Background
Press shops need a machine that takes sheet pressings out of the press and sets them down beside it. The buyer runs the robots itself and repairs them on the floor with its own fitters. It needs a large floor-mounted six-axis robot arm, delivered with a boom and a vacuum gripper. Volume is 1,500 a year. The maker is a foundry with a machine and sheet-metal shop. It casts no iron thicker than 60 mm and has no gear grinder.

Goals
- Carry 120 kg, tooling included, with the tool flange 2.8 m from the vertical axis. The load's centre may lie 200 mm ahead of the flange and 150 mm off its axis.
- Speeds: 90°/s on axes 1 to 3, 120°/s on axes 4 and 5, 190°/s on axis 6.
- Ranges: ±180° on axis 1, ±300° on axes 4 and 6, ±120° on axis 5.
- Reach at least 700 mm beyond the flange into the press, grip oiled pressings of up to 10 kg, and swing them at full speed.
- Return to a taught point within 1 mm.
- Hold every axis when power fails. A fitter must be able to free any single axis with the stop button pressed or the mains off.
- Let the motors of axes 1 to 3 be changed with the arm standing.

Constraints
- Mass with gripper: at most 2,300 kg, for the plant's forklift.
- Floor: three M30 anchors, equally spaced on a 968 mm circle.
- Tool flange: ISO 9409-1-125-6-M10.
- Supply: 400 V motor power from a separate control cabinet, and air at 6 bar.
- Three shifts in oil mist and scale dust. Motor cables must not be able to catch on the press.

---

Where 120 kg at 2.8 m hurts

The payload weighs 1,177 N. The wrist needs about 200 mm from its tilt axis to the flange, so the load's centre sits 400 mm ahead of that axis and 150 mm to the side. That is a lever of 427 mm and 503 N m on axes 4 and 5. Axis 6 sees 1,177 × 0.15 = 177 N m.

I choose a 950 mm lower arm and a 1,700 mm upper arm, with the shoulder 188 mm ahead of axis 1. With the lower arm 70° forward and the upper arm 5° down, the wrist centre is at 188 + 950 sin 70° + 1,700 cos 5° + 225 sin 5° = 2,794 mm. The flange, facing forward, is at 2,994 mm.

Keeping the elbow drive off the elbow

A motor and gear case at the elbow is the simplest layout. I estimate such a drive at 200 kg, and it would add 200 × 9.81 × 0.893 = 1.75 kN m to the shoulder. So both drives sit at the shoulder. One turns the lower arm. The other turns a 350 mm crank, and a parallel bar carries its angle to an equally long tail on the elbow housing.

The price is the bar's lever, which shrinks as the linkage flattens. The controller therefore keeps axis 3 within 65° of axis 2, where 350 cos 65° = 148 mm is left.

Two ways to balance the arm

At 70° lean, axis 2 carries about 405 kg of upper arm, wrist and payload at 893 mm, plus the lower arm: about 4.0 kN m. A weight 0.5 m behind the shoulder would need some 820 kg and break the mass limit.

Two spring balancers do it instead. Each holds an outer spring of 21.6 N/mm and an inner one of 8.6 N/mm. Compressed 293 and 263 mm, they pull 8.6 kN. Two cans on a 247 mm lever give 4.3 kN m. The remainder peaks twice, at about 1.3 kN m. With payload and leaning 40° forward, the cans give 1.85 kN m, against 2.74 from arm and payload and an estimated 0.41 from the balancers' and the bar's own weight. Without payload and leaning fully back, they give 4.9, against 3.0 and 0.6. Coil springs also need no gas filling from the plant's fitters.

Axis 3 already has a crank pointing backward, so a weight suits it. About 192 kg at 0.74 m gives 1.4 kN m and cancels the wrist. The foundry's 60 mm limit rules out a solid block, so it is two dished iron halves holding sixteen 20 mm steel slabs.

What each drive gives

- Axis 1: a 5 kW motor and a bought 185:1 cycloidal reducer, 2,600 N m rated and 6,800 peak. With an estimated 2,600 kg m² at full reach, that is 2.6 rad/s², or 0.6 s to full speed.
- Axis 2: the same motor through 75/15 × 88/16 × 106/16 = 182:1, 2,900 N m rated and 8,900 peak, against 1.3 kN m.
- Axis 3: the same drive. Payload at 2.1 m gives 2.47 kN m, wrist 1.33, less 1.39 from the counterweight: 2.4 kN m. I take the weights of upper arm and crank as roughly cancelling.
- Axis 4: 2 kW through 82:1, 590 N m against 503 plus the wrist's own small offset.
- Axis 5: 2 kW through a 40:1 right-angle gearbox and a 59/19 gear train, 660 N m.
- Axis 6: 1 kW through 81:1, 245 N m against 177.

At the required speeds the main motors turn at up to 2,775 rpm. Their rated point is 5,000 W / 17 N m, or 2,810 rpm.

Gears without a gear grinder

Case-hardening a large wheel distorts it, and we can't grind the teeth afterwards. The large slow wheels are therefore hobbed in tempered 42CrMo4 and only their teeth are induction-hardened. The pinions and the narrow wheels of the motor stages are case-hardened 16MnCr5.

The slow stages have slightly tapered teeth. Shims move one shaft along its axis until the mean play is 0.05 mm. On the output wheel's 150 mm pitch radius that is 1.1 arcmin, and about 1.5 with the faster stages. Axis 5 has two such meshes on a small wheel and gets 3.9 arcmin, plus its gearbox's own play.

Twelve M16 screws hold each output wheel to its link. At 94 kN each on a 48 mm radius and friction 0.15 they hold 8.1 kN m, less than the peak. A 0.3 mm shim with diamond grit raises friction to 0.4 and the joint to over 21 kN m.

Castings for the body

Base, frame, gear cases, lower arm, crank, bar, elbow housing and arm tube are sand-cast ductile iron. At this volume patterns are justified, and hollow shapes with bearing seats come more naturally from cores than from welded plate. Most walls get about 1.5° of draft, and the seats are bored or ground afterwards. A cross web closes the lower arm's box below its ears, so that it keeps its shape when axis 1 twists it. The extension and wrist fork are aluminium A356, because they hang far out.

The arm tube turns in two taper roller bearings 256 mm apart. Payload and wrist load the front one with about 16 kN.

Base, floor and end stop

One crossed-roller bearing, 420 × 580 mm, carries the frame. I estimate 32 kN m of overturning moment in a hard stop. Over the 726 mm from one anchor to the line through the other two, that is 44 kN on an M30 bolt.

A fixed stop for axis 1 would lose about 11° at each end to its own width. The stop pin therefore hangs loosely in the frame and swings about 14° either way, which leaves the full ±180°. In an overrun it bends and absorbs about 3.2 kJ.

Boom and cups

The boom is a 70 × 6 mm steel tube with five gussets, carrying four 60 mm cups. The front pair lies 790 mm beyond the flange. Boom and gripper weigh 33 kg. Even with all 43 kg at the middle of the cups, axis 5 sees 43 × 9.81 × 0.875 = 369 N m with the boom level. Side rails and racks complete the gripper frame.

The cups draw 649 N. With friction 0.5 on oiled sheet, 10 kg at 3 m/s² sideways needs 158 N. Swung at 90°/s and 3.67 m, it needs 279 N, and if axis 1 also brakes at 2.6 rad/s², 10 × √(9.1² + 9.5²) / 0.5 + 98 = 361 N. Cups of 42 mm would hold only 318 N and let it slip. At the same vacuum these hold 318 × (60/42)² = 649 N, but grip a little later. The suction valve is normally open, so the part stays held if power fails, as long as the air stays on. If the air fails, the ejector's built-in check valve, which leaves the blow-off free, keeps the vacuum in the cups while its switch stops the robot. How long it lasts on oiled sheet is to be tested.

Cables through the joints

The harness loops round the reducer on acetal plates, climbs inside the lower arm and runs through the tube, where it twists with axis 4. At the wrist, the axis 6 leads lie in a flat coil that winds like a clock spring. The harness lies open where it crosses the shoulder and the elbow and where it enters the tube from behind; short leads to motors 2 to 4 lie outside too. The gripper's air hoses run outside, in a conduit as far as the wrist, where they can be replaced quickly.

Building and repairing it

The base, reducer and frame go up first. The lower arm, crank and bar drop between the cheeks, and the finished gear cases bolt on from each side. The upper arm follows, then harness, counterweight, balancers and wrist.

Motors 2 and 3 come off outward with their pinions, once the oil is drained and the arm is slung, because their brakes go with them. Without payload and leaning fully back, though, the springs drive the arm up with 4.9 − 3.6 = 1.3 kN m, against which a sling is no help. For motor 2 the arm must therefore lean 40° forward. There its weight beats the springs even without the payload's 0.72 kN m, by 2.74 + 0.41 − 0.72 − 1.85 = 0.58 kN m, and the sling holds it. For motor 3, brake 2 holds the lower arm upright, and the sling draws the upper arm up until the crank lies on its two buffers on the deck. If the motor is dead, a hoist and short presses on its brake button bring the arm there. Motor 1 lifts out through the deck, once the crank is swung up, the deck plates are off and the arm's harness, which crosses above the motor, is held aside. Marks on each axis restore zero afterwards. Motor 5 needs the wrist unbolted, and motor 6 needs its reducer out; I accept that for a slim wrist.

Every motor has a brake that closes without power. Six buttons behind the box lid each lift one brake, from a battery-backed supply or any 24 V source plugged into the lid.

Check against the brief

- 120 kg at 2.8 m: met, 2.99 m at the flange facing forward. Facing down it reaches 2.79 m.
- Load offset: met on axes 3 to 6 by the static torques above.
- Speeds and ranges: met by ratio and layout. Motors 4 to 6 turn at up to 1,640, 2,484 and 2,565 rpm, against 2,546, 2,546 and 2,653 at their rated points. Cable life, and the gripper hoses' slack at the ends of axis 6, are to be tested.
- Reaching 700 mm beyond the flange: met, 790 mm at the front cups.
- Gripping 10 kg: met, with four times the force needed at 3 m/s² sideways.
- Swinging it at full speed: met, with 649 N against 361 while axis 1 brakes, 1.8 times as much.
- Return within 1 mm: met by the sum below at steady warmth, as the controller brings every axis to a taught point from the same side. If axes 2, 3 and 5 all reversed, the play of their meshes would add up to 0.4 + 0.8 + 0.2 = 1.4 mm at the flange. From one side, the teeth come to rest on the same flanks each time, and the resolvers' scatter is left. Even 10 arcmin at each of motors 1 to 3 is only 10 / 182 = 0.05 arcmin at the axis, and 3 × 0.05 = 0.15 mm at 3 m. Each kelvin of warming adds about 2 × 0.011 + 1 × 0.022 = 0.04 mm, for 2 m of iron and 1 m of aluminium. Past some 20 K the controller must correct for it; how far the arm warms is to be measured. The approach costs some time; the result is to be tested.
- Holding without power: not shown yet. There are brakes on all six axes, but their torque isn't set. The static loads ask for 2,410 / 182 = 13 N m at motor 3, 503 / 82 = 6.1 at motor 4 and 177 / 81 = 2.2 at motor 6. Brakes must be specified above that; holding torque to be tested.
- Freeing one axis: met, with a button for each brake and a supply that needs neither mains nor stop circuit.
- Changing motors 1 to 3: met for 2 and 3, with the arm slung in the poses above. To be tested for motor 1, because of the harness and the crank above it.
- Mass: met, 2,043 kg of the 2,300 allowed.
- Anchors, 400 V and 6 bar: met, with three M30 holes on 2 × 484 = 968 mm, 400 V motors and an ejector fed at 6 bar.
- Tool flange: met in bolt circle, threads, 80 mm recess and 160 mm outside.
- Cables clear of the press: met ahead of the elbow, where every motor cable runs inside. The gripper's hoses don't. From the elbow back it is missed: sheet guards must cover the harness and motor leads that lie open, and their shape has to be worked out so that they clear arm, crank and bar at every angle.
- Oil mist and dust over three shifts: joints are sealed, except the balancers' rods and rod ends. These need wipers and seals before release, which the model lacks so far; life to be tested.

The castings' heavy spots remain a risk. Level with the rest of the crank, the hub's free face would make it 68 mm thick, over the foundry's 60 mm limit. The face is therefore set back by 15 mm, which leaves 53 mm, or 58 as cast with up to 5 mm to machine off the other face. Beside the hub's boss the crank is then 38 mm thick and 165 mm high. There the drive's peak of 8.9 kN m gives 52 MPa, the bar's pull of up to (8.9 + 1.4) / 0.148 = 70 kN gives 11, and its 32 mm offset 56. That is 119 MPa, under half of the 250 or so at which ductile iron yields. Fatigue at the corners beside the boss has still to be worked out. I expect shrink voids of up to about 36 cm³ in the frame's lower cheek, the lower arm's far leg and the base, others in the rear cover and dome, and a small one at the root of the lower arm's far ear. Those spots need feeders, chills or thinner sections before release, and first castings must be cut open there.

The guards aren't in the model below yet. Next come:

1. Guards, the balancers' wipers and seals, the brakes' torque and the castings' heavy spots: the release waits for them.
2. The controller's approach: proved on the first robot, before delivery.

design.py (build123d, millimetres) builds the pieces and their assembly, and ends with product, the parts list, where each made piece names the folder of its shop programs. Its other words: bodies: what moves as one, the first standing still; joins: how the copies of a body hold; joints: a tree, each at 0 in the pose drawn; loops: pins that close a linkage; couples: gears, screws, belts and cables; springs: their two ends; order: each copy with the way it comes from, and how far; show: about six seconds of the product at work; stands: false if it is held, hung or bolted down; mounted: what a wall, door or bench holds; carries: the load of its use; yearly: how many are made in a year; spec: the ratings, loads, sizes and flows of such a product; drives: what moves each axis; tools: tool points with their payload; harnesses: wires and cables with their ends, holds and runs, cut to length. Part 1 of 6:

FILE: design.py
"""Six-axis industrial robot with parallel bar, counterweight and two spring balancers: 120 kg at 2.8 m, with a press boom."""
import functools
import math
from typing import NamedTuple

from build123d import *


PX, NX, PY, NY, PZ, NZ = (1, 0, 0), (-1, 0, 0), (0, 1, 0), (0, -1, 0), (0, 0, 1), (0, 0, -1)
PITCH = {3: 0.5, 4: 0.7, 5: 0.8, 6: 1, 8: 1.25, 10: 1.5, 12: 1.75, 16: 2, 20: 1.5, 35: 1.5, 36: 3}  # fine threads from M20 on
CLEARANCE = {3: 3.4, 4: 4.5, 5: 5.5, 6: 6.6, 8: 9, 10: 11, 12: 13.5, 16: 17.5}  # ISO 273, medium
HEAD = {3: (5.5, 2.5), 4: (7, 3), 5: (8.5, 4), 6: (10, 5), 8: (13, 6), 10: (16, 8), 12: (18, 10), 16: (24, 14)}  # ISO 4762: across, key
FLAT_HEAD = 11.2  # ISO 10642 M5
DRAFT = 1.5  # degrees, on sand-cast walls
LEAD_IN = 0.5  # chamfer on turned edges
TIGHT = 0.04  # a pressed shaft, over its hole
RING_FIT, LIGHT_FIT = 0.02, 0.01  # a journal, over its bearing's bore; light where the bearing's clearance can't be set
SHANK_FIT = 0.03  # a pinion's shank, over its hollow shaft; it goes in frozen, so no force passes the motor's bearings
SHIM = 2  # picked from 0.5 to 3.5: a shaft's shims together set its bearings' preload, and one against the other its teeth's play
CORD, GROOVE_DEEP, GROOVE_WIDE = 3, 2.4, 4  # the O-ring in a motor's flange, squeezed 20%
UNDER_SIZE = 0.03  # a hole or slot, under the dowel, key or ring that is pressed into it
# A piece is placed by a round dowel or a spigot, and clocked by one diamond pin, so that the distance of the two may scatter
LOCATING_PINS = {6: (16, 10), 8: (20, 11.5), 12: (30, 15), 16: (40, 20)}  # diameter: length, and how deep it is pressed in
PLAY, WIDE_PLAY = 0.06, 0.2  # a turned and a milled spigot, under its seat
# The slow stages have tapered teeth, and a mesh is set by shimming one shaft along its axis: 0.025 to 0.03 of play each way, and 0.04 more by the pinion's class of tooth thickness.
# Their wheels are tempered 42CrMo4 with only the teeth induction-hardened, so that the cold body keeps size and roundness, as the shop has no gear grinder
# Lost motion as drawn: 1.5 arcmin on axes 2 to 4, 3.9 on axis 5.
WIDE_TAPER, TAPER, SET_PLAY = 1 / 60, 1 / 50, 0.05  # a wide and a narrow tooth's thickness along its width; the mean play of a mesh, of which run-out takes up to 0.03
FRICTION_SHIM = 0.3  # steel foil with diamond grit in its nickel coat: friction 0.4, dry or oiled
HOB_CORNER = 0.2  # of the module
BACKLASH = 0.02  # in modules, off each gear of a motor's stage, whose teeth are parallel


class Cut(NamedTuple):
    """A machined hole: drill, spot (blind), countersunk, tap, ream, sink (flat-bottomed) or seat; a fine seat is bored or ground."""
    kind: str
    at: tuple
    way: tuple
    d: float
    depth: float
    fine: bool = False


def holes(kind, points, way, d, depth):
    return [Cut(kind, tuple(p), tuple(way), d, depth) for p in points]


class Bolts(NamedTuple):
    """A set of cap screws: points under their heads, the way they point, what they clamp, how deep the heads are sunk."""
    d: int
    length: int
    points: list
    way: tuple
    grip: float
    sink: float = 0

    def on(self, step):
        return [Vector(p) + Vector(self.way) * step for p in self.points]

    def clear(self):
        sinks = holes("sink", self.on(-self.sink), self.way, HEAD[self.d][0] + 2, self.sink) if self.sink else []
        return sinks + holes("drill", self.points, self.way, CLEARANCE[self.d], self.grip + 0.5)

    def tapped(self):
        return holes("tap", self.on(self.grip), self.way, self.d, self.length - self.grip + 2 * PITCH[self.d])

    def moved(self, place):
        return self._replace(points=[tuple((place * Pos(p)).position) for p in self.points], way=heading(place, self.way))


class Gear(NamedTuple):
    """taper: how the teeth thicken toward +Z."""
    module: float
    teeth: int
    shift: float
    z0: float
    z1: float
    taper: float = 0
    pressure: float = 25

    @property
    def tip(self):
        return self.module * (self.teeth + 2 + 2 * self.shift)

    def thinned(self, z):
        """What is taken off a tooth's thickness at z."""
        return SET_PLAY / 2 - self.taper * (z - (self.z0 + self.z1) / 2) if self.taper else BACKLASH * self.module


class Key(NamedTuple):
    """A DIN 6885 A key on the +X side of a shaft of diameter d, its middle at z."""
    d: float
    width: int
    height: int
    length: int
    z: float

    @property
    def floor(self):
        return self.d / 2 - 0.6 * self.height

    @property
    def roof(self):
        return self.floor + self.height + 0.2


class Round(NamedTuple):
    """A turned shape from z = start upward: each step is (diameter, the z where it ends). thread: the last step has one. groove: (diameter, z, width), in the bore's last step."""
    start: float
    outside: list
    inside: list = []
    gear: Gear = None
    keys: list = []
    cuts: list = []
    thread: bool = False
    groove: tuple = ()


def polar(r, angle, about=(0, 0)):
    return about[0] + r * math.cos(math.radians(angle)), about[1] + r * math.sin(math.radians(angle))


def ring(r, count, z, first=0, about=(0, 0)):
    return [(*polar(r, first + 360 * k / count, about), z) for k in range(count)]


def centres(a, b):
    return a.module * (a.teeth + b.teeth) / 2


def meshed(gear, turn, mate, toward):
    """How far the mate is turned, when it lies in direction toward from a gear that is turned by turn."""
    return toward + 180 + (180 - (turn - toward) * gear.teeth) / mate.teeth


def spot(place, x=0, y=0, z=0):
    return [round(v, 4) for v in (place * Pos(x, y, z)).position]


def heading(place, way):
    return tuple(round(v, 9) for v in (place * Pos(way)).position - place.position)


def facing(point, way, x=None):
    return Plane(origin=point, x_dir=x, z_dir=way).location


# ---------------------------------------------------------------- axes and pose
SHOULDER_AHEAD, SHOULDER_HIGH = 188, 900
LOWER_ARM, CRANK_ARM = 950, 350
TUBE_HIGH, UPPER_ARM, FLANGE_OUT = 225, 1700, 200
SWING, LEAN, DROOP, ROLL, BEND = 45, 24, 3, 92, 60
WRIST_LEVEL = ROLL - 180  # the middle of axis 4's range, where axis 5 lies level
FLIP = Rot(180, 0, 0)
ALONG_X = facing((0, 0, 0), PX, NZ)  # Z along the arm to the rear, X to the far side, Y up
BASE = Rot(0, 0, -SWING)
SHOULDER = Pos(-SHOULDER_AHEAD, 0, SHOULDER_HIGH) * Rot(90, 0, 0)  # X to the rear, Y up, Z to the near side
LOWER = SHOULDER * Rot(0, 0, -LEAN)
CRANK = SHOULDER * Rot(0, 0, DROOP)
BAR = CRANK * Pos(CRANK_ARM, 0, 0) * Rot(0, 0, -LEAN - DROOP)
ELBOW = LOWER * Pos(0, LOWER_ARM, 0)
UPPER = ELBOW * Rot(0, 0, LEAN + DROOP)
TUBE_IN_HOUSING = Pos(0, TUBE_HIGH, 0) * ALONG_X
TUBE = UPPER * TUBE_IN_HOUSING
WRIST = UPPER * Pos(-UPPER_ARM, TUBE_HIGH, 0) * Rot(-ROLL, 0, 0)  # Z is axis 5
TILT = WRIST * Rot(0, 0, BEND)
NOSE_IN_TILT = facing((0, 0, 0), NX, NY)  # Z is axis 6, outward; Y up
NOSE = TILT * NOSE_IN_TILT
SIDES = (Location(), FLIP)  # near, far

# ---------------------------------------------------------------- bought units
MOTORS = {  # across, length, flange, spigot, bolt circle, screw, shaft, its bore, key
    "Main": (150, 175, 14, 110, 230, 12, 35, 20, Key(20, 6, 6, 25, 12)),
    "Wrist": (100, 210, 10, 80, 115, 8, 25, 14, Key(14, 5, 5, 20, 10)),
    "Flange": (76, 150, 8, 60, 90, 6, 20, 11, Key(11, 4, 4, 16, 8)),
}
SHAFT_OUT, SHANK_IN = 8, 30  # a motor's hollow shaft stands out of its flange; a pinion's shank reaches past the flange
BEARINGS = {  # bore, outside, width, kind
    "32932": (160, 220, 38, "taper roller"), "32926": (130, 180, 32, "taper roller"), "32924": (120, 165, 29, "taper roller"),
    "32914": (70, 100, 20, "taper roller"), "33010": (50, 80, 24, "taper roller"), "33108": (40, 75, 26, "taper roller"),
    "32007": (35, 62, 18, "taper roller"), "33005": (25, 47, 17, "taper roller"), "32004": (20, 42, 15, "taper roller"),
    "61926": (130, 180, 24, "sealed ball"), "NA4904": (20, 37, 17, "needle roller"),
    "NA4908": (40, 62, 22, "needle roller"), "NA5908": (40, 62, 30, "needle roller"), "NA6908": (40, 62, 40, "needle roller"),
}
THRUST_RING = 4  # bronze, on each side of the idler's bearing
PIVOT_SEAL, SEAL_COLLAR = 5, 7.5  # a lip seal on a bronze collar, on each side of a greased needle bearing; the collar's rim guides the eye
DISC_SEAL = 0.3  # the sheet of a Nilos ring
WASHER = 3  # ISO 7089 M16
RELIEF_WIDE, RELIEF_UNDER = 3, 2.3  # the groove behind a turned thread, and what it takes off the diameter
CLAMP_HOLES, CLAMP_FLANGE, CLAMP_HIGH = 76, 6, 20  # split bulkhead clamps
BLOCK_HOLES, BLOCK_HIGH = 34, 30  # block clamps: the bundle's middle above their foot


def journal(bearing):
    """m6 under a cone, k5 under needles and balls."""
    bore, _, _, kind = BEARINGS[bearing]
    return bore + (LIGHT_FIT if kind != "taper roller" else RING_FIT if bore < 100 else UNDER_SIZE)


def width(bearing):
    return BEARINGS[bearing][2]


def housed(bearing, aluminium=False):
    """Diameter and depth of an outer ring's seat: N7 for a cup and K6 for needles, both tighter in aluminium to hold when hot; H6 for the ball bearing, which floats."""
    _, d, wide, kind = BEARINGS[bearing]
    return round(d - {"taper roller": 2 * TIGHT if aluminium else UNDER_SIZE, "needle roller": RING_FIT if aluminium else LIGHT_FIT, "sealed ball": -RING_FIT}[kind], 2), wide


def motor_bolts(kind, length):
    _, _, flange, _, circle, screw, *_ = MOTORS[kind]
    return Bolts(screw, length, ring(circle / 2, 4, flange, 45), NZ, flange)


CLAMP_BOLTS = Bolts(6, 16, ring(CLAMP_HOLES / 2, 2, CLAMP_FLANGE), NZ, CLAMP_FLANGE)
SADDLE_BOLTS = Bolts(6, 60, [(0, s * 21, 50) for s in (-1, 1)], NZ, 50)


def block_bolts(wall, length):
    return Bolts(6, length, [(0, s * BLOCK_HOLES / 2, -wall) for s in (-1, 1)], PZ, wall)


BLOCK_THREADS = block_bolts(0, 14).tapped()
TRUNK_D, ARM_BUNDLE_D, TUBE_BUNDLE_D, LEADS_D = 29, 22, 19, 10  # the harness in base, arm, tube and wrist
# Each axis is at zero when a drilled mark stands at a notch or a second mark; the turn counters are set there
SYNC_THICK, SYNC_EDGE = 1.5, 14  # a sync plate; its notched edge, from its screws
SYNC_BOLTS = Bolts(3, 6, [(x, 0, SYNC_THICK) for x in (-14, 14)], NZ, SYNC_THICK)
BUFFER_D, BUFFER_STUD = 50, 20  # polyurethane buffers with an M10 stud, just past the ends of axes 2 and 3


def mark(place):
    return holes("spot", [place.position], heading(place, NZ), 3, 2)


def stud_holes(places, d, depth):
    return [cut for place in places for cut in holes("tap", [place.position], heading(place, NZ), d, depth)]


# ---------------------------------------------------------------- base and axis 1
RING_R, RING_IN, RING_TOP, POCKETS, POCKET_DEEP, POCKET_WIDE = 348, 294, 330, 24, 20, 40
FOOT_R, FOOT_HIGH, SOLE = 484, 42, 4
PLINTH = [(0, 0, 425), (497, -300, 20), (497, 300, 20)]
BASE_FLOOR, PEDESTAL_TOP, BAY_TOP, BAY_X = 26, 160, 170, 440
PEDESTAL_SEAT = PEDESTAL_TOP - SHIM  # its shim is ground to the measured step, until reducer and slewing ring stand level within 0.02
SLEW_BORE, SLEW_SPLIT, SLEW_OD, SLEW_Z, SLEW_TOP = 420, 506, 580, 230, 275
COLLAR_FLANGE, COLLAR_RIM, COLLAR_FLOOR, COLLAR_TOP, COLLAR_MOUTH = 490, 303, 320, 405, 320
REDUCER_SPIGOT, REDUCER_PILOT = 200, 60
STOP_ANGLE, STOP_R, STOP_PIVOT, STOP_THICK = -50, 300, 665, 30  # the pin stands the drive's peak, and takes 3.2 kJ by bending in an overrun
STOP_BLOCK_ANGLE = STOP_ANGLE + 180
STOP_BLOCK = Rot(0, 0, STOP_BLOCK_ANGLE) * facing((STOP_R - 4, 0, RING_TOP), PX, PY)
STOP_PIN = Rot(0, 0, STOP_ANGLE) * facing((STOP_R, 0, STOP_PIVOT), PX, PY)
ZERO_ANGLE = 250
ZERO_LUG = Rot(0, 0, ZERO_ANGLE) * Pos(368, 0, 282)
BAY = Pos(BAY_X, 0, BAY_TOP)
SOCKETS = [Pos(0, y, 4) for y in (-95, 95)]  # power, signals
AIR_INLET = Pos(0, 0, 4)
BASE_CLAMP = Rot(0, 0, 60) * Pos(226, 0, BASE_FLOOR) * Rot(0, 0, 90)
COLLAR_CLAMP = Pos(165, 0, COLLAR_FLOOR) * Rot(0, 0, 90)
MOTOR_1 = Pos(0, 0, COLLAR_FLOOR) * Rot(0, 0, 180)
SLEW_OUTER_BOLTS = Bolts(12, 55, ring(274, 16, SLEW_TOP - 13, 11.25), NZ, SLEW_TOP - 13 - SLEW_Z, 13)
SLEW_INNER_BOLTS = Bolts(12, 40, ring(231, 16, COLLAR_RIM - 13, 11.25), NZ, COLLAR_RIM - 13 - SLEW_TOP, 13)
PEDESTAL_BOLTS = Bolts(16, 55, ring(58, 12, PEDESTAL_TOP - 30), PZ, 30)
REDUCER_BOLTS = Bolts(12, 55, ring(132, 8, COLLAR_FLOOR - 13, 22.5), NZ, COLLAR_FLOOR - 13 - SLEW_TOP, 13)
SLEW_NIPPLES = [Pos(*polar(231, a), COLLAR_RIM) for a in (45, 135)]  # grease goes through collar and inner ring to the rollers
OIL_FILLER = Pos(0, 212, 320) * Rot(-79, 0, 0)  # fills and vents the reducer through the room under its motor
REDUCER_DRAIN = facing((0, 122, 196), PY)  # reached through the base's hatch
GUARD_BOLTS = Bolts(6, 12, ring(232, 4, COLLAR_RIM + 3, 0), NZ, 3)
BAY_BOLTS = Bolts(6, 16, [(x, y, 4) for x in (-49, 49) for y in (-185, 0, 185)], NZ, 4)
SOCKET_BOLTS = Bolts(4, 10, [(x, y, 5) for x in (-16, 16) for y in (-51.5, 51.5)], NZ, 5)  # 32 x 103, as on a size 16 B bulkhead housing
EARTH_BOLT = Bolts(4, 5, [(28, 15, -1)], PZ, 1)  # over a ring lug under the connector plate
STOP_BOLT = Bolts(16, 65, [(0, 40, 25)], NY, 40, 30)
ZERO_BOLTS = Bolts(12, 30, [(2, y, 6) for y in (-28, 28)], NZ, 6)
BASE_HATCH, BASE_HATCH_SIZE, HATCH_RIM = facing((0, 365, 130), PY, NX), (100, 45), 16  # at the saddle clamp; half sizes of its opening
BASE_HATCH_BOLTS = Bolts(6, 12, [(x, y, 3) for x in (-90, 0, 90) for y in (-53, 53)], NZ, 3)
GLIDE_THICK, GLIDE_SPAN = 4, 87  # the plates on which the harness's loop slides
GLIDES = [Rot(0, 0, 66 + GLIDE_SPAN * (k + 0.5)) * Pos(0, 0, BASE_FLOOR) for k in range(4)]
GLIDE_BOLTS = Bolts(5, 12, [(*polar(r, a), GLIDE_THICK) for r, a in ((150, 0), (215, -32), (215, 32))], NZ, GLIDE_THICK)

# ---------------------------------------------------------------- frame
CHEEK_IN, CHEEK_OUT, DECK, NECK_R, NECK_TOP, FRAME_WALL = 112, 150, 605, 204, 535, 20
FRAME_SIDE = [(-130, 430), (195, 430, 20), (300, 580, 20), (300, DECK), (-352, DECK), (-335, 575, 40), (-190, 480, 40)]
FRAME_MIDDLE = [(-131, 427), (197, 427, 23), (303, 579, 23), (303, DECK), (-355.5, DECK), (-337, 572.5, 43), (-192, 477.5, 43)]  # at the parting, 3 further out
CHEEK = [(-165, -300), (80, -300), (80, -346, 10), (335, -346, 10), (335, -90, 30), (349, -60, 30), (349, 88, 14), (272, 88, 20), (170, 205, 60), (-105, 210, 90), (-214, 80, 90), (-214, -150, 120)]
CHEEK_RELIEF = [(60, -180, 12), (125, -180, 12), (125, -275, 12), (312, -275, 12), (312, 55, 12), (255, 62, 20), (150, 165, 20), (60, 165, 12)]
TOWER_FOOT = [(122, -306, 8), (158, -306, 8), (310, -178, 12), (262, -116, 12), (110, -116, 12), (110, -268, 12)]
TOWER_WAIST = [(158, -300, 12), (296, -184, 12), (245, -116, 12), (160, -116, 5), (156, -270, 12)]
TOWER_TOP = [(168, -292, 12), (282, -196, 12), (222, -116, 12), (162, -116, 5), (160, -270, 12)]
TOWER_Z = (462, 545, 698)
NECK_RIB = Rot(0, 0, -74) * facing((NECK_R, 0, 452), PX, PY) * Rot(0, 0, 15)
TOWER_WAY = (192, -142)  # the axis 2 motor's leads go down here
SHELF = (166, 284, 110, 248)  # x and y of the board box
BOARD_BOX = facing((224, SHELF[2], DECK), PY, NX)  # Y up, Z to the far side
BOX_WIDE, BOX_HIGH, BOX_DEEP, BOX_WALL, BOX_DRAFT = 116, 250, 134, 6, 3
GASKET, GASKET_FITTED = 2, 1.6
LID_SEAT = BOX_DEEP + GASKET_FITTED
SHELF_CLAMP = Pos(224, 190, DECK)
DECK_CLAMP = Pos(-SHOULDER_AHEAD, -30, DECK + 6)
DECK_PLATE = (-255, 222, 108)  # parted at the clamp, so that it comes off round the harness
NECK_BOLTS = Bolts(16, 55, [(*polar(182, a), COLLAR_TOP + 30) for a in (-24, 24, 156, 172, 188, 204)], NZ, 30)
NECK_SIDE_BOLTS = Bolts(16, 120, [(*polar(182, a + b), COLLAR_TOP + 95) for a in (90, 270) for b in (-16, 0, 16)], NZ, 95)
NECK_DOWELS = ring(182, 2, COLLAR_TOP, 45)
DECK_LUGS = [(-138, y) for y in (-92, 92)]
DECK_BOLTS = Bolts(6, 16, [(*p, DECK + 6) for p in [(x, y) for x in (DECK_PLATE[0] + 10, DECK_PLATE[1] - 10) for y in (-70, 70)] + DECK_LUGS], NZ, 6)
STOP_LUGS = [SHOULDER * Pos(-180, -149), SHOULDER * Pos(195, 1) * Rot(0, 0, 19)]  # ends of axis 2, inside both cheeks
LEAN_BUFFERS = [lug * facing((0, 0, z), PY) for lug in STOP_LUGS for z in (-80, 80)]
DECK_BUFFERS = [Pos(264, y, DECK) for y in (-26, 26)]  # under the crank
ARM_SYNC, CRANK_SYNC = (-12, 209), (349, 45)
FRAME_SYNCS = [SHOULDER * facing((*ARM_SYNC, CHEEK_IN + 7), PY, PX), SHOULDER * facing((*CRANK_SYNC, -CHEEK_IN - 7), PX, PY)]  # axes 2 and 3
BOX_BOLTS = Bolts(6, 20, [(x, 10, z) for x in (-34, 34) for z in (40, 120)], NY, 10)
LID_BOLTS = Bolts(5, 12, [(x, y, LID_SEAT + 3) for x in (-49, 49) for y in (60, BOX_HIGH - 12)], NZ, 3 + GASKET_FITTED)
MEASURING_BOARD, MEASURING_SIZE = Pos(0, 150, 14), (80, 160)  # in the box
MEASURING_BOLTS = Bolts(3, 8, [(x, y, 1.6) for x in (-35, 35) for y in (-75, 0, 75)], NZ, 1.6)
BRAKE_BOARD, BRAKE_SIZE = Pos(0, 195, LID_SEAT - 11.6), (80, 56)  # behind the lid
BRAKE_POSTS = [(x, y) for x in (-35, 35) for y in (-23, 23)]
BUTTONS = [(x, y) for y in (12, -6) for x in (-21, 0, 21)]
BATTERY = Pos(0, 125, LID_SEAT) * FLIP
RESCUE_SOCKET = Pos(0, 78, LID_SEAT + 3)
BATTERY_BOLTS = Bolts(4, 12, [(x, 0, -3) for x in (-36, 36)], PZ, 3)
SIDE_BOX = [(-128, -216, 14), (-72, -345, 24), (66, -345, 20), (80, -232, 24), (20, -216, 40)]
SIDE_BOX_TOP = [(-102, -226, 14), (-56, -338, 24), (58, -338, 20), (68, -250, 24), (16, -240, 40)]
SIDE_BOX_OUT = 300
SIDE_BOX_BOLTS = Bolts(6, 20, [(-128, -268, CHEEK_OUT + 8), (30, -356, CHEEK_OUT + 8)], NZ, 8)

# ---------------------------------------------------------------- shoulder gears, 182 to 1; Z is the distance from the arm's middle plane
HUB_FACE, WELL_FLOOR, CASE_FLANGE, CASE_FLOOR, CASE_SPLIT, COVER_RIM, MOTOR_PAD, COVER_ROOF, HUB_END, COVER_TOP = 108, 168, 178, 186, 268, 284, 290, 303, 339, 356
OUTPUT_WHEEL, SLOW_PINION = Gear(4, 75, -0.1, 172, 240, WIDE_TAPER), Gear(4, 15, 0.1, 170, 242, -WIDE_TAPER)  # at the pitch point 1030 MPa rated and 1810 at the peak
MIDDLE_WHEEL, FAST_PINION = Gear(2.5, 88, -0.2, 268, 300, TAPER), Gear(2.5, 16, 0.2, 267, 301, -TAPER)
FIRST_WHEEL, MAIN_PINION = Gear(2, 106, -0.2, 244, 264), Gear(2, 16, 0.2, 242 - MOTOR_PAD, 265 - MOTOR_PAD)
SHAFT_ANGLES = (8.5, -82, -71)
SLOW_AT = polar(centres(OUTPUT_WHEEL, SLOW_PINION), SHAFT_ANGLES[0])
FAST_AT = polar(centres(MIDDLE_WHEEL, FAST_PINION), SHAFT_ANGLES[1], SLOW_AT)
MOTOR_AT = polar(centres(FIRST_WHEEL, MAIN_PINION), SHAFT_ANGLES[2], FAST_AT)
SHOULDER_MOTOR = Pos(*MOTOR_AT, MOTOR_PAD)
SLOW_KEY, FAST_KEY = Key(40, 12, 8, 28, 285), Key(32, 10, 8, 25, 250)
CASE_WALL = [(0, 0, 177), (80, -212, -27), (158, -296, 21), (314, -296, 21), (310, -135, 25), (*SLOW_AT, 137)]
CASE_ROOM = [(0, 0, 158), (80, -212, -46), (178, -274, 20), (276, -258, 20), (*FAST_AT, 113), (*SLOW_AT, 117)]
CASE_WELL = [(0, 0, 159), (*SLOW_AT, 48)]  # round the last stage
CASE_PLATE = [(-60, 290, 38), (-60, 206, 20), (-150, 178, 30), (-253, 184, 38), (-253, 105, 30), (-212, 75, 30), (-212, -90, 120), (-110, -212, 120), (92, -212, 14),
              (92, -345, 24), (337, -345, 24), (337, -85, 30), (350, -55, 30), (350, 152, 36), (265, 152, 20), (170, 203, 60), (20, 210, 20), (20, 290, 38)]
LIFTING_EYES = [(-215, 143), (313, 116)]
CASE_SPIGOT, SPIGOT_BORE, SPIGOT_END, PIN_AT, LUG_OUT = 210, 146, 113, (-20, 250), 205
SPIGOT_LAND, SPIGOT_ROOT = 17, 211  # the ground length of the spigot
HUB_SEAL, HUB_END_SEAL, SLOW_BOSS_END = 118, 345, 132  # a lip seal at each end of the hub keeps its screws dry
CASE_BOLTS = Bolts(12, 50, [(*p, CASE_FLANGE - 1) for p in [*[polar(194, a) for a in (75, 90, 114, 128, 140, 152, 165, 200, 235, 270)], (150, 184), (334, 68), (334, 22), (335, -24), (107, -290), (135, -331), (236, -331)]], NZ, CASE_FLANGE - 1 - CHEEK_OUT, 1)
RIM_SEAT = 298
RIM_BOLTS = Bolts(8, 45, [(*p, RIM_SEAT) for p in [*[polar(168, a) for a in (95, 128, 150, 168, 198, 228, 246, 266)], (66, -173), (95, 160.5), *[polar(128, a, SLOW_AT) for a in (88, 48, 2)], (313, -60)]], NZ, RIM_SEAT - CASE_SPLIT, 22)
SUMP_BOLTS = Bolts(8, 30, [(*p, COVER_RIM) for p in ((116, -202), (135, -261), (208, -306), (276, -306), (324, -262), (324, -172))], NZ, COVER_RIM - CASE_SPLIT, 8)  # round the motor
JACK_HOLES = [polar(128, a, SLOW_AT) for a in (-14, 36)]  # M8, to lift the cover off its sealant
END_CAPS = [(SLOW_AT, 364, 72, 9), (FAST_AT, 340, 50, 7)]  # over the countershafts: place, top of the boss, diameter, width
COVER_DOWELS = [polar(167, 183), (323, -217)]
OIL_PLUGS = [(89, 122, 336), (116, -98, 332), (255, 39, 328)]
DRAIN = (190, -317, 246)  # at the lowest point of the oil
HUB_CIRCLE, HUB_PILOT, LEG_IN, CRANK_BACK, CRANK_FACE = 48, 36, 55, 51, 66
HUB_POINTS = [polar(HUB_CIRCLE, 30 * k) for k in range(12)]  # at 94 kN each they hold 21 kN m on a friction shim, 2.4 times the peak
HUB_PIN = polar(30, 15)
ARM_BOLTS = Bolts(16, 260, [(*p, HUB_END) for p in HUB_POINTS], NZ, HUB_END - HUB_FACE)
CRANK_BOLTS = Bolts(16, 300, ARM_BOLTS.points, NZ, HUB_END - CRANK_FACE)

# ---------------------------------------------------------------- lower arm, crank, bar, counterweight
ARM_ROWS = [(0, -118, 100, 102), (165, -165, 18, 102), (335, -170, 15, 102), (365, -170, 15, 82), (770, -140, 15, 82), (850, -118, 24, 118), (945, -54, 54, 118)]  # height, front, rear, half width
ARM_WALL, FOOT_DISC, EAR_R, EAR_IN, EAR_OUT = 13, 125, 60, 80, 140
# A cross web closes the box under the ears, so that it keeps its shape when axis 1 twists it; core, harness and clamp pass through its window
ARM_HEAD, ARM_WEB, ARM_WINDOW = 842, 20, (-88, -18, -55, 55, 30)
ARM_CLAMPS = [facing((x, y, 82 - ARM_WALL), NZ, PY) for x, y in ((-75, 410), (-60, 730))]
FOLD_BUFFERS = [Rot(0, 0, -66) * facing((40, 280, z), NX) for z in (-56, 56)]  # on the crank, where it meets the lower arm
TONGUE, TAIL, BAR_SLOT, BAR_HALF, BAR_EYE, BAR_DEEP = 76, 70, 30, 25, 50, 68
# A bar pin is stepped, so that each seat meets only its own bore. Its lock nut draws the near step, both collars and the bearing's inner ring against the far cheek
BAR_STACK = width("NA6908") / 2 + SEAL_COLLAR
BAR_PAD, BAR_PAD_FACES = 70, (BAR_STACK + 0.3, -BAR_STACK)  # milled, on the near and the far cheek
BAR_SEATS, BAR_NUT_SEAT, BAR_NUT, BAR_PIN_END = (45, 38), 68, 11, 82
ELBOW_BOLTS = Bolts(8, 25, ring(39, 4, EAR_OUT + 8, 45), NZ, 8, 8)
CRANK_HALF, SEAT_ANGLE = 90, 17
WEIGHT_SEAT = Pos(444, -14, 0) * Rot(0, 0, SEAT_ANGLE)  # X along the seat, Y into the counterweight
SEAT_LONG = 116
CRANK_SIDE = [(-96, -88, 90), (320, -149, 24), (563, 0, 5), (538, 104, 5), (180, 48, 80), (-96, 108, 90)]
CRANK_NOTCH = [tuple(spot(WEIGHT_SEAT)[:2]), tuple(spot(WEIGHT_SEAT, 2 * SEAT_LONG)[:2]), (600, 118), (297, 118)]  # takes the counterweight's nose
CRANK_PLAN = [(-110, -CRANK_BACK), (240, -CRANK_BACK, 30), (295, -CRANK_HALF, 30), (600, -CRANK_HALF), (600, CRANK_HALF), (290, CRANK_HALF, 30), (150, 2, 30), (88, 2, 5), (73, -13, 8), (-110, -13)]  # the hub's free face is set back, as the foundry casts no iron over 60 thick
WEIGHT_ROWS = [  # half width, then the outline there
    (0, [(486, 126, 8), (712, -178, 16), (846, -92, 30), (848, 110, 60), (832, 250, 14)]),
    (82, [(490, 124, 8), (714, -173, 16), (838, -92, 30), (840, 110, 60), (828, 245, 14)]),
    (96, [(497, 119, 8), (715, -171, 16), (836, -92, 30), (838, 108, 60), (826, 236, 14)]),
    (175, [(588, 28, 12), (730, -152, 16), (826, -94, 30), (828, 60, 60), (822, 134, 14)]),
    (236, [(625, 10, 12), (741, -142, 16), (793, -111, 30), (793, 20, 60), (787, 88, 14)]),
]
# The counterweight is two dished halves with steel slabs screwed into them, as the foundry casts no iron over 60 thick
SLAB_THICK, SLAB_FIRST, SLAB_GAP = 20, 18, 3
SLABS = {"Small slab": [(617, 21, 14), (734, -128, 14), (808, -84, 14), (808, 107, 14)], "Large slab": [(560, 93, 14), (734, -128, 14), (808, -84, 14), (808, 182, 14)]}
SLAB_STACK = [(name, SLAB_FIRST + k * SLAB_THICK) for k, name in enumerate(["Small slab"] + 3 * ["Large slab"] + 4 * ["Small slab"])]
SLAB_BOLTS = Bolts(12, 180, [(*p, SLAB_FIRST) for p in ((665, 8), (745, -85), (778, 55))], PZ, len(SLAB_STACK) * SLAB_THICK)  # 20 kN by friction, on 39 kg
WEIGHT_NOSE = [(349, 76, 5), tuple(spot(WEIGHT_SEAT, 9, -10)[:2]), tuple(spot(WEIGHT_SEAT, 170, -10)[:2]), (560, 145)]
WEIGHT_GROOVE = Pos(CRANK_ARM, 0) * Rot(0, 0, 21) * ALONG_X  # takes the bar when the arm folds
WEIGHT_BOLTS = Bolts(16, 55, [(x, -22, z) for x in (26, 64) for z in (-60, 60)], PY, 22, 42).moved(WEIGHT_SEAT)

# ---------------------------------------------------------------- balancers; Z runs from the elbow axis down the can
CAN_OUT, CAN_D, CAN_WALL, CAN_TOP, CAN_END, CAP_THICK, CAP_LIP = 228, 200, 4, 63, 655, 16, 10
CAN_SPAN = math.dist(polar(LOWER_ARM, 90 - LEAN), PIN_AT)
CAN_LEAN = math.degrees(math.asin((LOWER_ARM * math.sin(math.radians(LEAN)) - PIN_AT[0]) / CAN_SPAN))
CANS = [ELBOW * Rot(0, 0, LEAN - CAN_LEAN) * facing((0, 0, s * CAN_OUT), NY, PX) for s in (1, -1)]
ROD_D, ROD_BORE, ROD_LONG, ROD_EYE, PISTON_THICK, GUIDE_D = 50, 30, 560, 44, 20, 28
BALL_BORE, BALL_WIDE, SHANK_THREAD = 35, 25, (58, 140)  # rod end ISO 12240-4, series E; its M36 x 3 thread, from the ball's centre
PISTON_Z = CAN_SPAN - ROD_EYE - ROD_LONG - 10
PISTON_FACE, BOTTOM_FACE = PISTON_Z + PISTON_THICK, CAN_END - CAP_THICK
GUIDE_END = 540
GUIDE_RING_FACE, GUIDE_RING_LONG, GUIDE_RING_FLANGE = CAN_END - 8, 20, 4  # its flange lies between a shoulder and a circlip
CIRCLIP_BORE, CIRCLIP_GROOVE, CIRCLIP_SLOT = 72, 75, 2.65  # DIN 472 72 x 2.5
# Each can pulls 3.3 to 10 kN, which leaves axis 2 under 1300 N m at any lean, with or without the payload.
SPRINGS = {"Outer": (18, 182, 11, 650), "Inner": (12, 138, 12, 600)}  # wire, outside, coils, free length; wound right and left
SPIGOT_HIGH = 10  # piston and bottom centre each spring on a spigot; the inner spring stands on the outer's
OUTER_SPIGOT, INNER_SPIGOT = (d - 2 * wire - 2 for wire, d, *_ in SPRINGS.values())
SPRING_FOOT = {"Outer": PISTON_FACE, "Inner": PISTON_FACE + SPIGOT_HIGH}
SPRING_FITTED = {"Outer": BOTTOM_FACE - PISTON_FACE, "Inner": BOTTOM_FACE - PISTON_FACE - 2 * SPIGOT_HIGH}
EYE_THICK, EYE_STACK = 40, width("NA5908") + 2 * SEAL_COLLAR
NIPPLE_SLANT = 35
EYE_NIPPLE = Pos(0, -45, EYE_THICK) * Rot(NIPPLE_SLANT, 0, 0) * Pos(0, 0, -5)  # its drilling ends in the bearing's groove
NUT_SEATS = (CAN_OUT + EYE_STACK / 2, CAN_OUT + BALL_WIDE / 2)  # upper, lower
NUT_D, NUT_THREAD, NUT_HIGH = 35, 23, 25

# ---------------------------------------------------------------- elbow housing and axis 4, 82 to 1; Z runs along the tube to the rear
BARREL_FRONT, BARREL_HALF, DRUM_FRONT, DRUM_R, DRUM_FLOOR, MOTOR_4_SEAT, DRUM_SPLIT, REAR_ROOF, REAR_FACE = -118, 119, 170, 146, 190, 236, 254, 279, 305
TUBE_WHEEL, ROLL_PINION = Gear(2.5, 102, -0.3, 195, 230, TAPER, 20), Gear(2.5, 12, 0.3, 194, 231, -TAPER, 20)
ROLL_WHEEL, MOTOR_4_PINION = Gear(1.25, 135, -0.3, 258, 274, 0, 20), Gear(1.25, 14, 0.3, MOTOR_4_SEAT - 275, MOTOR_4_SEAT - 257, 0, 20)
ROLL_ANGLES = (-22, 24)
ROLL_AT = polar(centres(TUBE_WHEEL, ROLL_PINION), ROLL_ANGLES[0])
MOTOR_4_AT = polar(centres(ROLL_WHEEL, MOTOR_4_PINION), ROLL_ANGLES[1], ROLL_AT)
MOTOR_4 = Pos(*MOTOR_4_AT, MOTOR_4_SEAT) * FLIP
ROLL_KEY = Key(22, 6, 6, 16, 267)
REAR_WALL = [(0, 0, DRUM_R), (*ROLL_AT, 104), (*MOTOR_4_AT, 72)]
REAR_BOLTS = Bolts(6, 20, [(*p, DRUM_SPLIT + 9) for p in [*[polar(139, a) for a in range(80, 261, 18)], polar(100, -111, ROLL_AT), polar(100, -30, ROLL_AT), polar(63, 12, MOTOR_4_AT), (150, 80)]], NZ, 9, 40)
REAR_DOWELS = [polar(139, 161), (200, 55)]
KEEL = [(-118, 150), (-62, -62, 60), (52, -62, 50), (76, 10, 12), (250, 10), (250, 150)]
TAIL_CHEEK = [(175, 100), (175, 30, 14), (228, -44, 10), (296, -50, 14), (304, -10, 20), (304, 66, 9), (DRUM_SPLIT - 2, 66), (DRUM_SPLIT - 2, 100)]
BUFFERS = [Rot(0, 0, 67) * facing((34, -256, z), NX) for z in (-58, 58)]  # square to the lower arm, which they meet when the arm is stretched
SIDE_PLATE = Pos(-52, TUBE_HIGH - 8, BARREL_HALF + 5)
SIDE_PLATE_BOLTS = Bolts(6, 12, [(x, y, 4) for x in (-38, 38) for y in (-44, 44)], NZ, 4)
LOAD_BOSSES = [(x, TUBE_HIGH - 8 + y) for x in (-96, 142) for y in (-68, 68)]
KEEL_CLAMP = Pos(75, 58, -44) * Rot(0, 0, 20)
ROOF_CLIP = facing((225, 70, -2), NY, PX)  # holds the harness clear of the bar
FLANK_CLIP, MOTOR_4_LEADS_D = facing((10, 80, -TONGUE), NZ, NX), 13
REAR_CLAMP = Pos(0, 0, REAR_FACE)
REAR_PLUGS = [(-50, 35, REAR_FACE), (40, -98, REAR_FACE)]  # oil level and drain, under the dome
DOME_ROWS = [(REAR_FACE, -153, 86, 112, 88), (340, -151, 58, 110, 76), (378, -148, 8, 107, 62), (407, -145, -45, 101, 46), (423, -140, -90, 84, 26)]  # along, bottom, top, half width, top corners
DOME_WALL = 5
DOME_BOLTS = Bolts(6, 90, [(x, -85, REAR_FACE + 80) for x in (-78, 78)], NZ, 80, 48)
TUBE_D, TUBE_BORE, TUBE_FRONT, TUBE_FLARE, TUBE_END, WRIST_FACE = 196, 84, -745, -625, 218, -1296
SQUARE, SQUARE_CORNER, SQUARE_THICK, SQUARE_HOLES = 95, 22, 30, 71
LAND, LAND_EDGE = 27, 84.5  # each corner of a flange's back is milled flat for its washer: from the joint face, from the axis
SQUARE_PILOT = 150
CORNERS = [(x * SQUARE_HOLES, y * SQUARE_HOLES) for x in (-1, 1) for y in (-1, 1)]
TUBE_BOLTS = Bolts(16, 60, [(*p, TUBE_FRONT + LAND + WASHER) for p in CORNERS], NZ, LAND + WASHER)
WRIST_BOLTS = Bolts(16, 65, [(*p, WRIST_FACE + LAND + WASHER) for p in CORNERS], NZ, LAND + WASHER)
TUBE_WHEEL_BORE, TUBE_END_CIRCLE = 130, 54  # the wheel slides onto the tube and is screwed to its end
TUBE_PIN = (TUBE_END_CIRCLE, 0, TUBE_END)
TUBE_END_BOLTS = Bolts(10, 40, [(*polar(TUBE_END_CIRCLE, a), TUBE_WHEEL.z1 + 9) for a in range(0, 360, 30) if a % 180], NZ, TUBE_WHEEL.z1 + 9 - TUBE_END)  # hold 2900 N m by friction
EJECTOR, TUBE_GLAND = (facing((TUBE_D / 2 - 2, 0, z), PX, NZ) for z in (-380, -230))  # on the far side of the tube
VALVE_CABLE_D = 4.2
EXTENSION, EXTENSION_LONG, EXTENSION_HALF, EXTENSION_CORNER, EXTENSION_WALL = TUBE * Pos(0, 0, WRIST_FACE), TUBE_FRONT - WRIST_FACE, 88, 62, 10
EXTENSION_CLAMP_BOLTS = block_bolts(EXTENSION_WALL + 4, 25)  # through a pad on the wall
EXTENSION_CLAMP = facing((EXTENSION_HALF - EXTENSION_CLAMP_BOLTS.grip, 0, 400), NX, PZ)
WRIST_HATCH, WRIST_HATCH_SIZE = facing((EXTENSION_HALF + 4, 0, 235), PX, PZ), (85, 42)  # over the plugs of axes 5 and 6; half sizes of its opening
WRIST_HATCH_BOLTS = Bolts(5, 12, [(x, y, 3) for x in (-75, 0, 75) for y in (-50, 50)], NZ, 3)
TUBE_SYNC = facing((-TUBE_D / 2 - 7, 0, BARREL_FRONT - 2 - SYNC_EDGE), NX, NY)

# ---------------------------------------------------------------- wrist; axis 5 is 124 to 1, axis 6 81 to 1
FORK_REAR, FORK_ROOT, FORK_HALF, FORK_GAP, TRUNNION_FACE = UPPER_ARM + WRIST_FACE, 178, 91, 84, 80
TILT_SEAL, TILT_BEARING, TOP_CHEEK, GEAR_SPLIT, GEAR_COVER = 94, 114, 137, 136, 164
TILT_WHEEL, IDLER, TILT_PINION = Gear(3, 59, 0, 116, 152, -TAPER), Gear(3, 49, 0, 117, 151, TAPER), Gear(3, 19, 0, 116, 152, -TAPER)
IDLER_X = centres(TILT_WHEEL, IDLER)
IDLER_MIDDLE, IDLER_PIN_ENDS = (IDLER.z0 + IDLER.z1) / 2, (92, 159)  # the pin stands in fork and cover
IDLER_HALF = width("NA4908") / 2 + THRUST_RING + SHIM
IDLER_FLOOR, IDLER_ROOF, IDLER_BOSS = IDLER_MIDDLE - IDLER_HALF, IDLER_MIDDLE + IDLER_HALF + 0.1, 58
GEARBOX_X = IDLER_X + centres(IDLER, TILT_PINION)
GEARBOX_SEAT, GEARBOX_END, GEARBOX_D, MOTOR_5_SEAT = 96, 110, 106, 342
GEARBOX_FLANGE, GEARBOX_CIRCLE, GEARBOX_STUB = 142, 63, 55
PINION_BEARING, PINION_BOSS = TILT_PINION.z1 + 2, 177  # the pinion's outer end runs in the cover, which takes three fifths of the tooth force
UNDER = WRIST * FLIP  # Z down into the gear room
MOTOR_5 = facing((MOTOR_5_SEAT, 0, 0), PX, PZ)
TILT_KEY = Key(32, 10, 8, 32, 88)
WRIST_WALL, WRIST_RIM = [(0, 0, 113), (GEARBOX_X, 0, 95)], 18  # the rim carries the cover's screws clear of the oil
WRIST_COVER_BOLTS = Bolts(6, 20, [(*p, GEAR_SPLIT + 8) for p in [*[polar(105, a) for a in (100, 153, 207, 260)], (120, 97), (120, -97), *[polar(87, a, (GEARBOX_X, 0)) for a in (-85, -30, 30, 85)]]], NZ, 8, 20)
WRIST_PIN = polar(87, 0, (GEARBOX_X, 0))  # clocks the cover about the idler's pin
WRIST_PLUG = (GEARBOX_X + 56, 0, GEAR_COVER - 4)
GEARBOX_BOLTS = Bolts(8, 25, [(*polar(GEARBOX_CIRCLE, a, (GEARBOX_X, 0)), GEARBOX_SEAT + 9) for a in range(0, 360, 30) if a % 180], NZ, 9)  # hold 1360 N m or 21 kN by friction, against 500 N m and 8 kN
GEARBOX_PIN = polar(GEARBOX_CIRCLE, 0, (GEARBOX_X, 0))
TILT_WHEEL_BOLTS = Bolts(12, 70, ring(25, 8, IDLER_MIDDLE, 22.5 - BEND), NZ, IDLER_MIDDLE - TRUNNION_FACE)
TILT_SYNC_ANGLE = 135
FORK_SYNC = Rot(0, 0, TILT_SYNC_ANGLE) * facing((68, 0, -FORK_GAP), PZ, PY)
LEAD_TURN = -30  # the clip on the trunnion stands between two of its screws
TRUNNION_BOLTS = Bolts(6, 45, ring(27.5, 4, 112, 45 + LEAD_TURN), NZ, 112 - TRUNNION_FACE, 7)
TRUNNION_PILOT, TRUNNION_BORE, TRUNNION_TOP, TILT_WHEEL_PILOT = 41, 34, 119, 30
CABLE_LID, COIL_ROOM = [(0, 0, 79), (95, 0, 79)], [(0, 0, 66), (92, 0, 66)]  # the axis 6 leads lie in it like a clock spring
CABLE_LID_BOLTS = Bolts(5, 12, [(*polar(73, a, CABLE_LID[abs(a) < 90]), TOP_CHEEK + 3) for a in (125, -125, 55, -55)], NZ, 3)
COIL_CLIP, TRUNNION_CLIP = Pos(42, 58, TILT_BEARING) * Rot(0, 0, 172), Rot(0, 0, LEAD_TURN) * Pos(-44, 0, TRUNNION_TOP) * Rot(0, 0, -90)  # the coil's fixed and its turning end
WRIST_CLIP = Pos(125, -47, TILT_BEARING) * Rot(0, 0, 35)
LEAD_CLIPS = {"clip": WRIST * WRIST_CLIP, "trunnion": TILT * TRUNNION_CLIP, "coil": WRIST * COIL_CLIP}
CLIP_BOLT = Bolts(4, 10, [(0, 14, 1.5)], NZ, 1.5)
NOSE_R, NOSE_REAR, NOSE_FACE, NOSE_BORE = 80, -72, 132, 108
REDUCER_6_BACK, REDUCER_6_SPIGOT, REDUCER_6_FRONT, FLANGE_BACK = 106, 124, 172, 176
MOTOR_6 = Pos(0, 0, REDUCER_6_BACK) * Rot(0, 0, 90) * FLIP
REDUCER_6_BOLTS = Bolts(6, 45, ring(71, 8, REDUCER_6_FRONT - 7, 22.5), NZ, REDUCER_6_FRONT - 7 - NOSE_FACE, 7)
REDUCER_6_PORTS = [Rot(0, 0, a) * facing((NOSE_R, 0, 147), PX) for a in (270, 225)]  # grease in, grease out
FLANGE_BOLTS = Bolts(8, 25, ring(30, 8, FLANGE_BACK + 8), NZ, 8, 10)
NOSE_LID_BOLTS = Bolts(5, 12, ring(52, 4, NOSE_REAR - 3, 45), PZ, 3)
SPOT_FACE, SPOT_DEEP = 12, 1  # under an M6 head on cast skin
BLANKING_BOLT, FORK_BLANK = Bolts(6, 8, [(0, 0, 0)], NZ, 0), facing((337, SPOT_DEEP - FORK_HALF, 60), NY)  # screws that close spare threads for the user's clips
NOSE_BLANKS = [Rot(0, 0, a) * facing((NOSE_R, 0, 115), PX) for a in (16, 44)]
TOOL_CIRCLE, TOOL_RECESS = 125, 80  # ISO 9409-1-125-6-M10

# ---------------------------------------------------------------- boom, gripper and hose brackets
BOOM_PLATE, BOOM_D, BOOM_WALL, BOOM_END, GUSSET = 15, 70, 6, 1100, 150
BOOM_ROOT = FLANGE_OUT + BOOM_PLATE
BOOM_BOLTS = Bolts(10, 30, ring(TOOL_CIRCLE / 2, 6, BOOM_ROOT), NZ, BOOM_PLATE)
TOOL_DOWEL = polar(TOOL_CIRCLE / 2, 90)
GUSSETS = [Rot(0, 0, a) * facing((BOOM_D / 2, 4, BOOM_ROOT), NY, PX) for a in (30, 150, 210, 270, 330)]
BRACKET_THICK, BRACKET_BEND, BRACKET_RING, BRACKET_BORE = 6, 8, 34, 52
REAR_BRACKET, REAR_BRACKET_HIGH = facing((0, SQUARE, TUBE_FRONT + 15), PY, PZ), 50
FRONT_BRACKET, FRONT_BRACKET_HIGH = facing((0, NOSE_R + 2, 120), PY, PZ), 96
BRACKET_BOLTS = Bolts(6, 16, [(0, y, BRACKET_THICK) for y in (-9, 9)], NZ, BRACKET_THICK)
BRACKET_WIDE, BRACKET_HEEL, BRACKET_FOOT = 38, 10, 26  # heel and upright, from the screws
HOSE_BUNDLE_D, HOSE_CLIP_BOLT = 20, Bolts(6, 8, [(0, 18, 1.5)], NZ, 1.5)
HOSE_CLIPS = [facing((-18, BOOM_D / 2, z), PY, PZ) for z in (450, 600, 830)]
CROSS_BARS = (760, 990)  # along the boom
CROSS_BAR, CROSS_LONG, CUP_OUT = 40, 420, 130
CROSSES = [Pos(0, -(BOOM_D + CROSS_BAR) / 2, z) for z in CROSS_BARS]
STEM_LONG, STEM_D = 180, 24
STEM_PORT = facing((STEM_D / 2 - 4, 0, STEM_LONG - 64), PX)  # a spot face, on which the fitting seals
STEMS = [cross * facing((x, CROSS_BAR / 2, 0), PY, NZ) for cross in CROSSES for x in (-CUP_OUT, CUP_OUT)]

STEM_BOLT = Bolts(10, 60, [(0, 0, -CROSS_BAR)], PZ, CROSS_BAR)
RAIL_THICK, RAIL_ENDS = 8, (-270, 230)
GRIPPER = Pos(0, -(BOOM_D + CROSS_BAR) / 2, sum(CROSS_BARS) / 2)
RAILS = [GRIPPER * facing((x, 0, 0), PX, PZ) for x in (-CROSS_LONG / 2 - RAIL_THICK, CROSS_LONG / 2)]  # X along the boom, Y down
HANGER_LONG, HANGER_THICK, HANGER_WIDE = 290, 12, 40
HANGERS = [cross * facing((s * (CROSS_LONG / 2 + RAIL_THICK), 0, 0), (s, 0, 0), NY) for s in (-1, 1) for cross in CROSSES]
HANGER_BOLTS = Bolts(8, 35, [(x, 0, HANGER_THICK) for x in (-9, 9)], NZ, HANGER_THICK + RAIL_THICK)
RACK_THICK, RACK_RAILS, RACK_LONG = 8, (135, 185, 260, 350), 450
RACKS = [GRIPPER * facing((s * (CROSS_LONG / 2 + RAIL_THICK - RACK_THICK), 0, 0), (s, 0, 0), NY) for s in (-1, 1)]
RACK_BOLTS = Bolts(6, 20, [(x, 0, HANGER_THICK) for x in RACK_RAILS[:3]], NZ, HANGER_THICK)


# ================================================================ sketches and features
def outline(corners):
    """A face through corners (x, y) or (x, y, radius)."""
    stations = []
    for k, corner in enumerate(corners):
        here = Vector(*corner[:2])
        if len(corner) == 2:
            stations.append([here])
            continue
        back, on = ((Vector(*c[:2]) - here).normalized() for c in (corners[k - 1], corners[(k + 1) % len(corners)]))
        half = math.acos(back.dot(on)) / 2
        reach = corner[2] / math.tan(half)
        stations.append([here + back * reach, here + (back + on).normalized() * corner[2] * (1 / math.sin(half) - 1), here + on * reach])
    return joined(stations)


def joined(stations):
    edges = []
    for here, following in zip(stations, stations[1:] + stations[:1]):
        if len(here) == 3:
            edges.append(Edge.make_three_point_arc(*here))
        elif len(here) > 3:
            edges.append(Edge.make_spline(here))
        if (following[0] - here[-1]).length > 1e-6:
            edges.append(Edge.make_line(here[-1], following[0]))
    face = Face(Wire(edges))
    return face if face.normal_at().Z > 0 else -face


def belt(circles, inset=0):
    """The face inside a belt laid anticlockwise round circles (x, y, r); it passes inside those with a negative r."""
    circles = [(x, y, r - inset) for x, y, r in circles]
    normals = [math.degrees(math.atan2(b[1] - a[1], b[0] - a[0]) - math.acos((a[2] - b[2]) / math.dist(a[:2], b[:2]))) for a, b in zip(circles, circles[1:] + circles[:1])]
    stations = []
    for k, (x, y, r) in enumerate(circles):
        wrap = (normals[k] - normals[k - 1]) % 360 - 360 * (r < 0)
        stations.append([Vector(*polar(r, normals[k - 1] + wrap * f, (x, y))) for f in (0, 0.5, 1)])
    return joined(stations)


def oblong(x0, x1, y0, y1, r):
    return outline([(x0, y0, r), (x1, y0, r), (x1, y1, r), (x0, y1, r)])


def window(half_sizes, rim=0):
    x, y = half_sizes
    return oblong(-x - rim, x + rim, -y - rim, y + rim, 14)


def disc(d, x=0, y=0):
    return Pos(x, y) * Face(Wire.make_circle(d / 2))


def octagon(half, corner, r, ridged=False):
    """ridged: top and bottom fall away from a parting at x = 0."""
    flat = half - corner
    upper = [(half, flat, r), (flat, half, r), *[(0, half + flat * math.tan(math.radians(DRAFT)), 200)] * ridged, (-flat, half, r), (-half, flat, r)]
    return outline(upper + [(-x, -y, r) for x, y, r in upper])


def pad(face, z0, z1, draft=0, place=Location(), mode=Mode.ADD):
    """Extrudes a sketch from z0 to z1, narrowing by the draft."""
    sketch = place * Pos(0, 0, z0) * (face if z1 > z0 else -face)
    return extrude(sketch, abs(z1 - z0), dir=sketch.normal_at(), taper=draft, mode=mode)


def parted(face, half):
    """Extrudes a sketch both ways from the parting, with draft."""
    side = pad(face, 0, half, DRAFT, mode=Mode.PRIVATE)
    add([side, side.mirror(Plane.XY)])


def spin(profile, place=Location(), mode=Mode.ADD):
    """Revolves corners (r, z) or (r, z, radius) about the Z axis of place."""
    return revolve(place * Plane.XZ.location * outline(profile), Axis(place.position, heading(place, PZ)), mode=mode)


def boss(at, r, z0, z1, edge=3, draft=4, place=Location()):
    """A round cast boss of radius r at its top z1."""
    spin([(0, z0), (r + abs(z1 - z0) * math.tan(math.radians(draft)), z0), (r, z1, edge), (0, z1)], place * Pos(*at))


def blend(builder, r, above=-math.inf):
    """Fillets the seam that the last feature has made."""
    fillet([e for e in builder.edges(Select.NEW) if e.center().Z > above + 1], r)


def blend_root(builder, z):
    """Fillets a tube to the flange whose back lies at z."""
    back = next(f for f in builder.faces().filter_by(Axis.Z) if abs(f.center().Z - z) < 0.01)
    fillet(back.inner_wires().edges(), 3)


def barrel(at, r, half, edge=4):
    """A boss through the parting plane, drafted both ways."""
    spin([(0, -half), (r, -half, edge), (r + half * math.tan(math.radians(DRAFT)), 0), (r, half, edge), (0, half)], Pos(*at))


def stack(levels, place=Location(), ruled=True, mode=Mode.ADD):
    """Lofts through (z, sketch) pairs."""
    return loft([place * Pos(0, 0, z) * face for z, face in levels], ruled=ruled, mode=mode)


def tap_drill(cut):
    """Diameter and full depth of the hole under a thread."""
    return round((cut.d - PITCH[cut.d]) * 20) / 20, cut.depth + 2 * PITCH[cut.d]
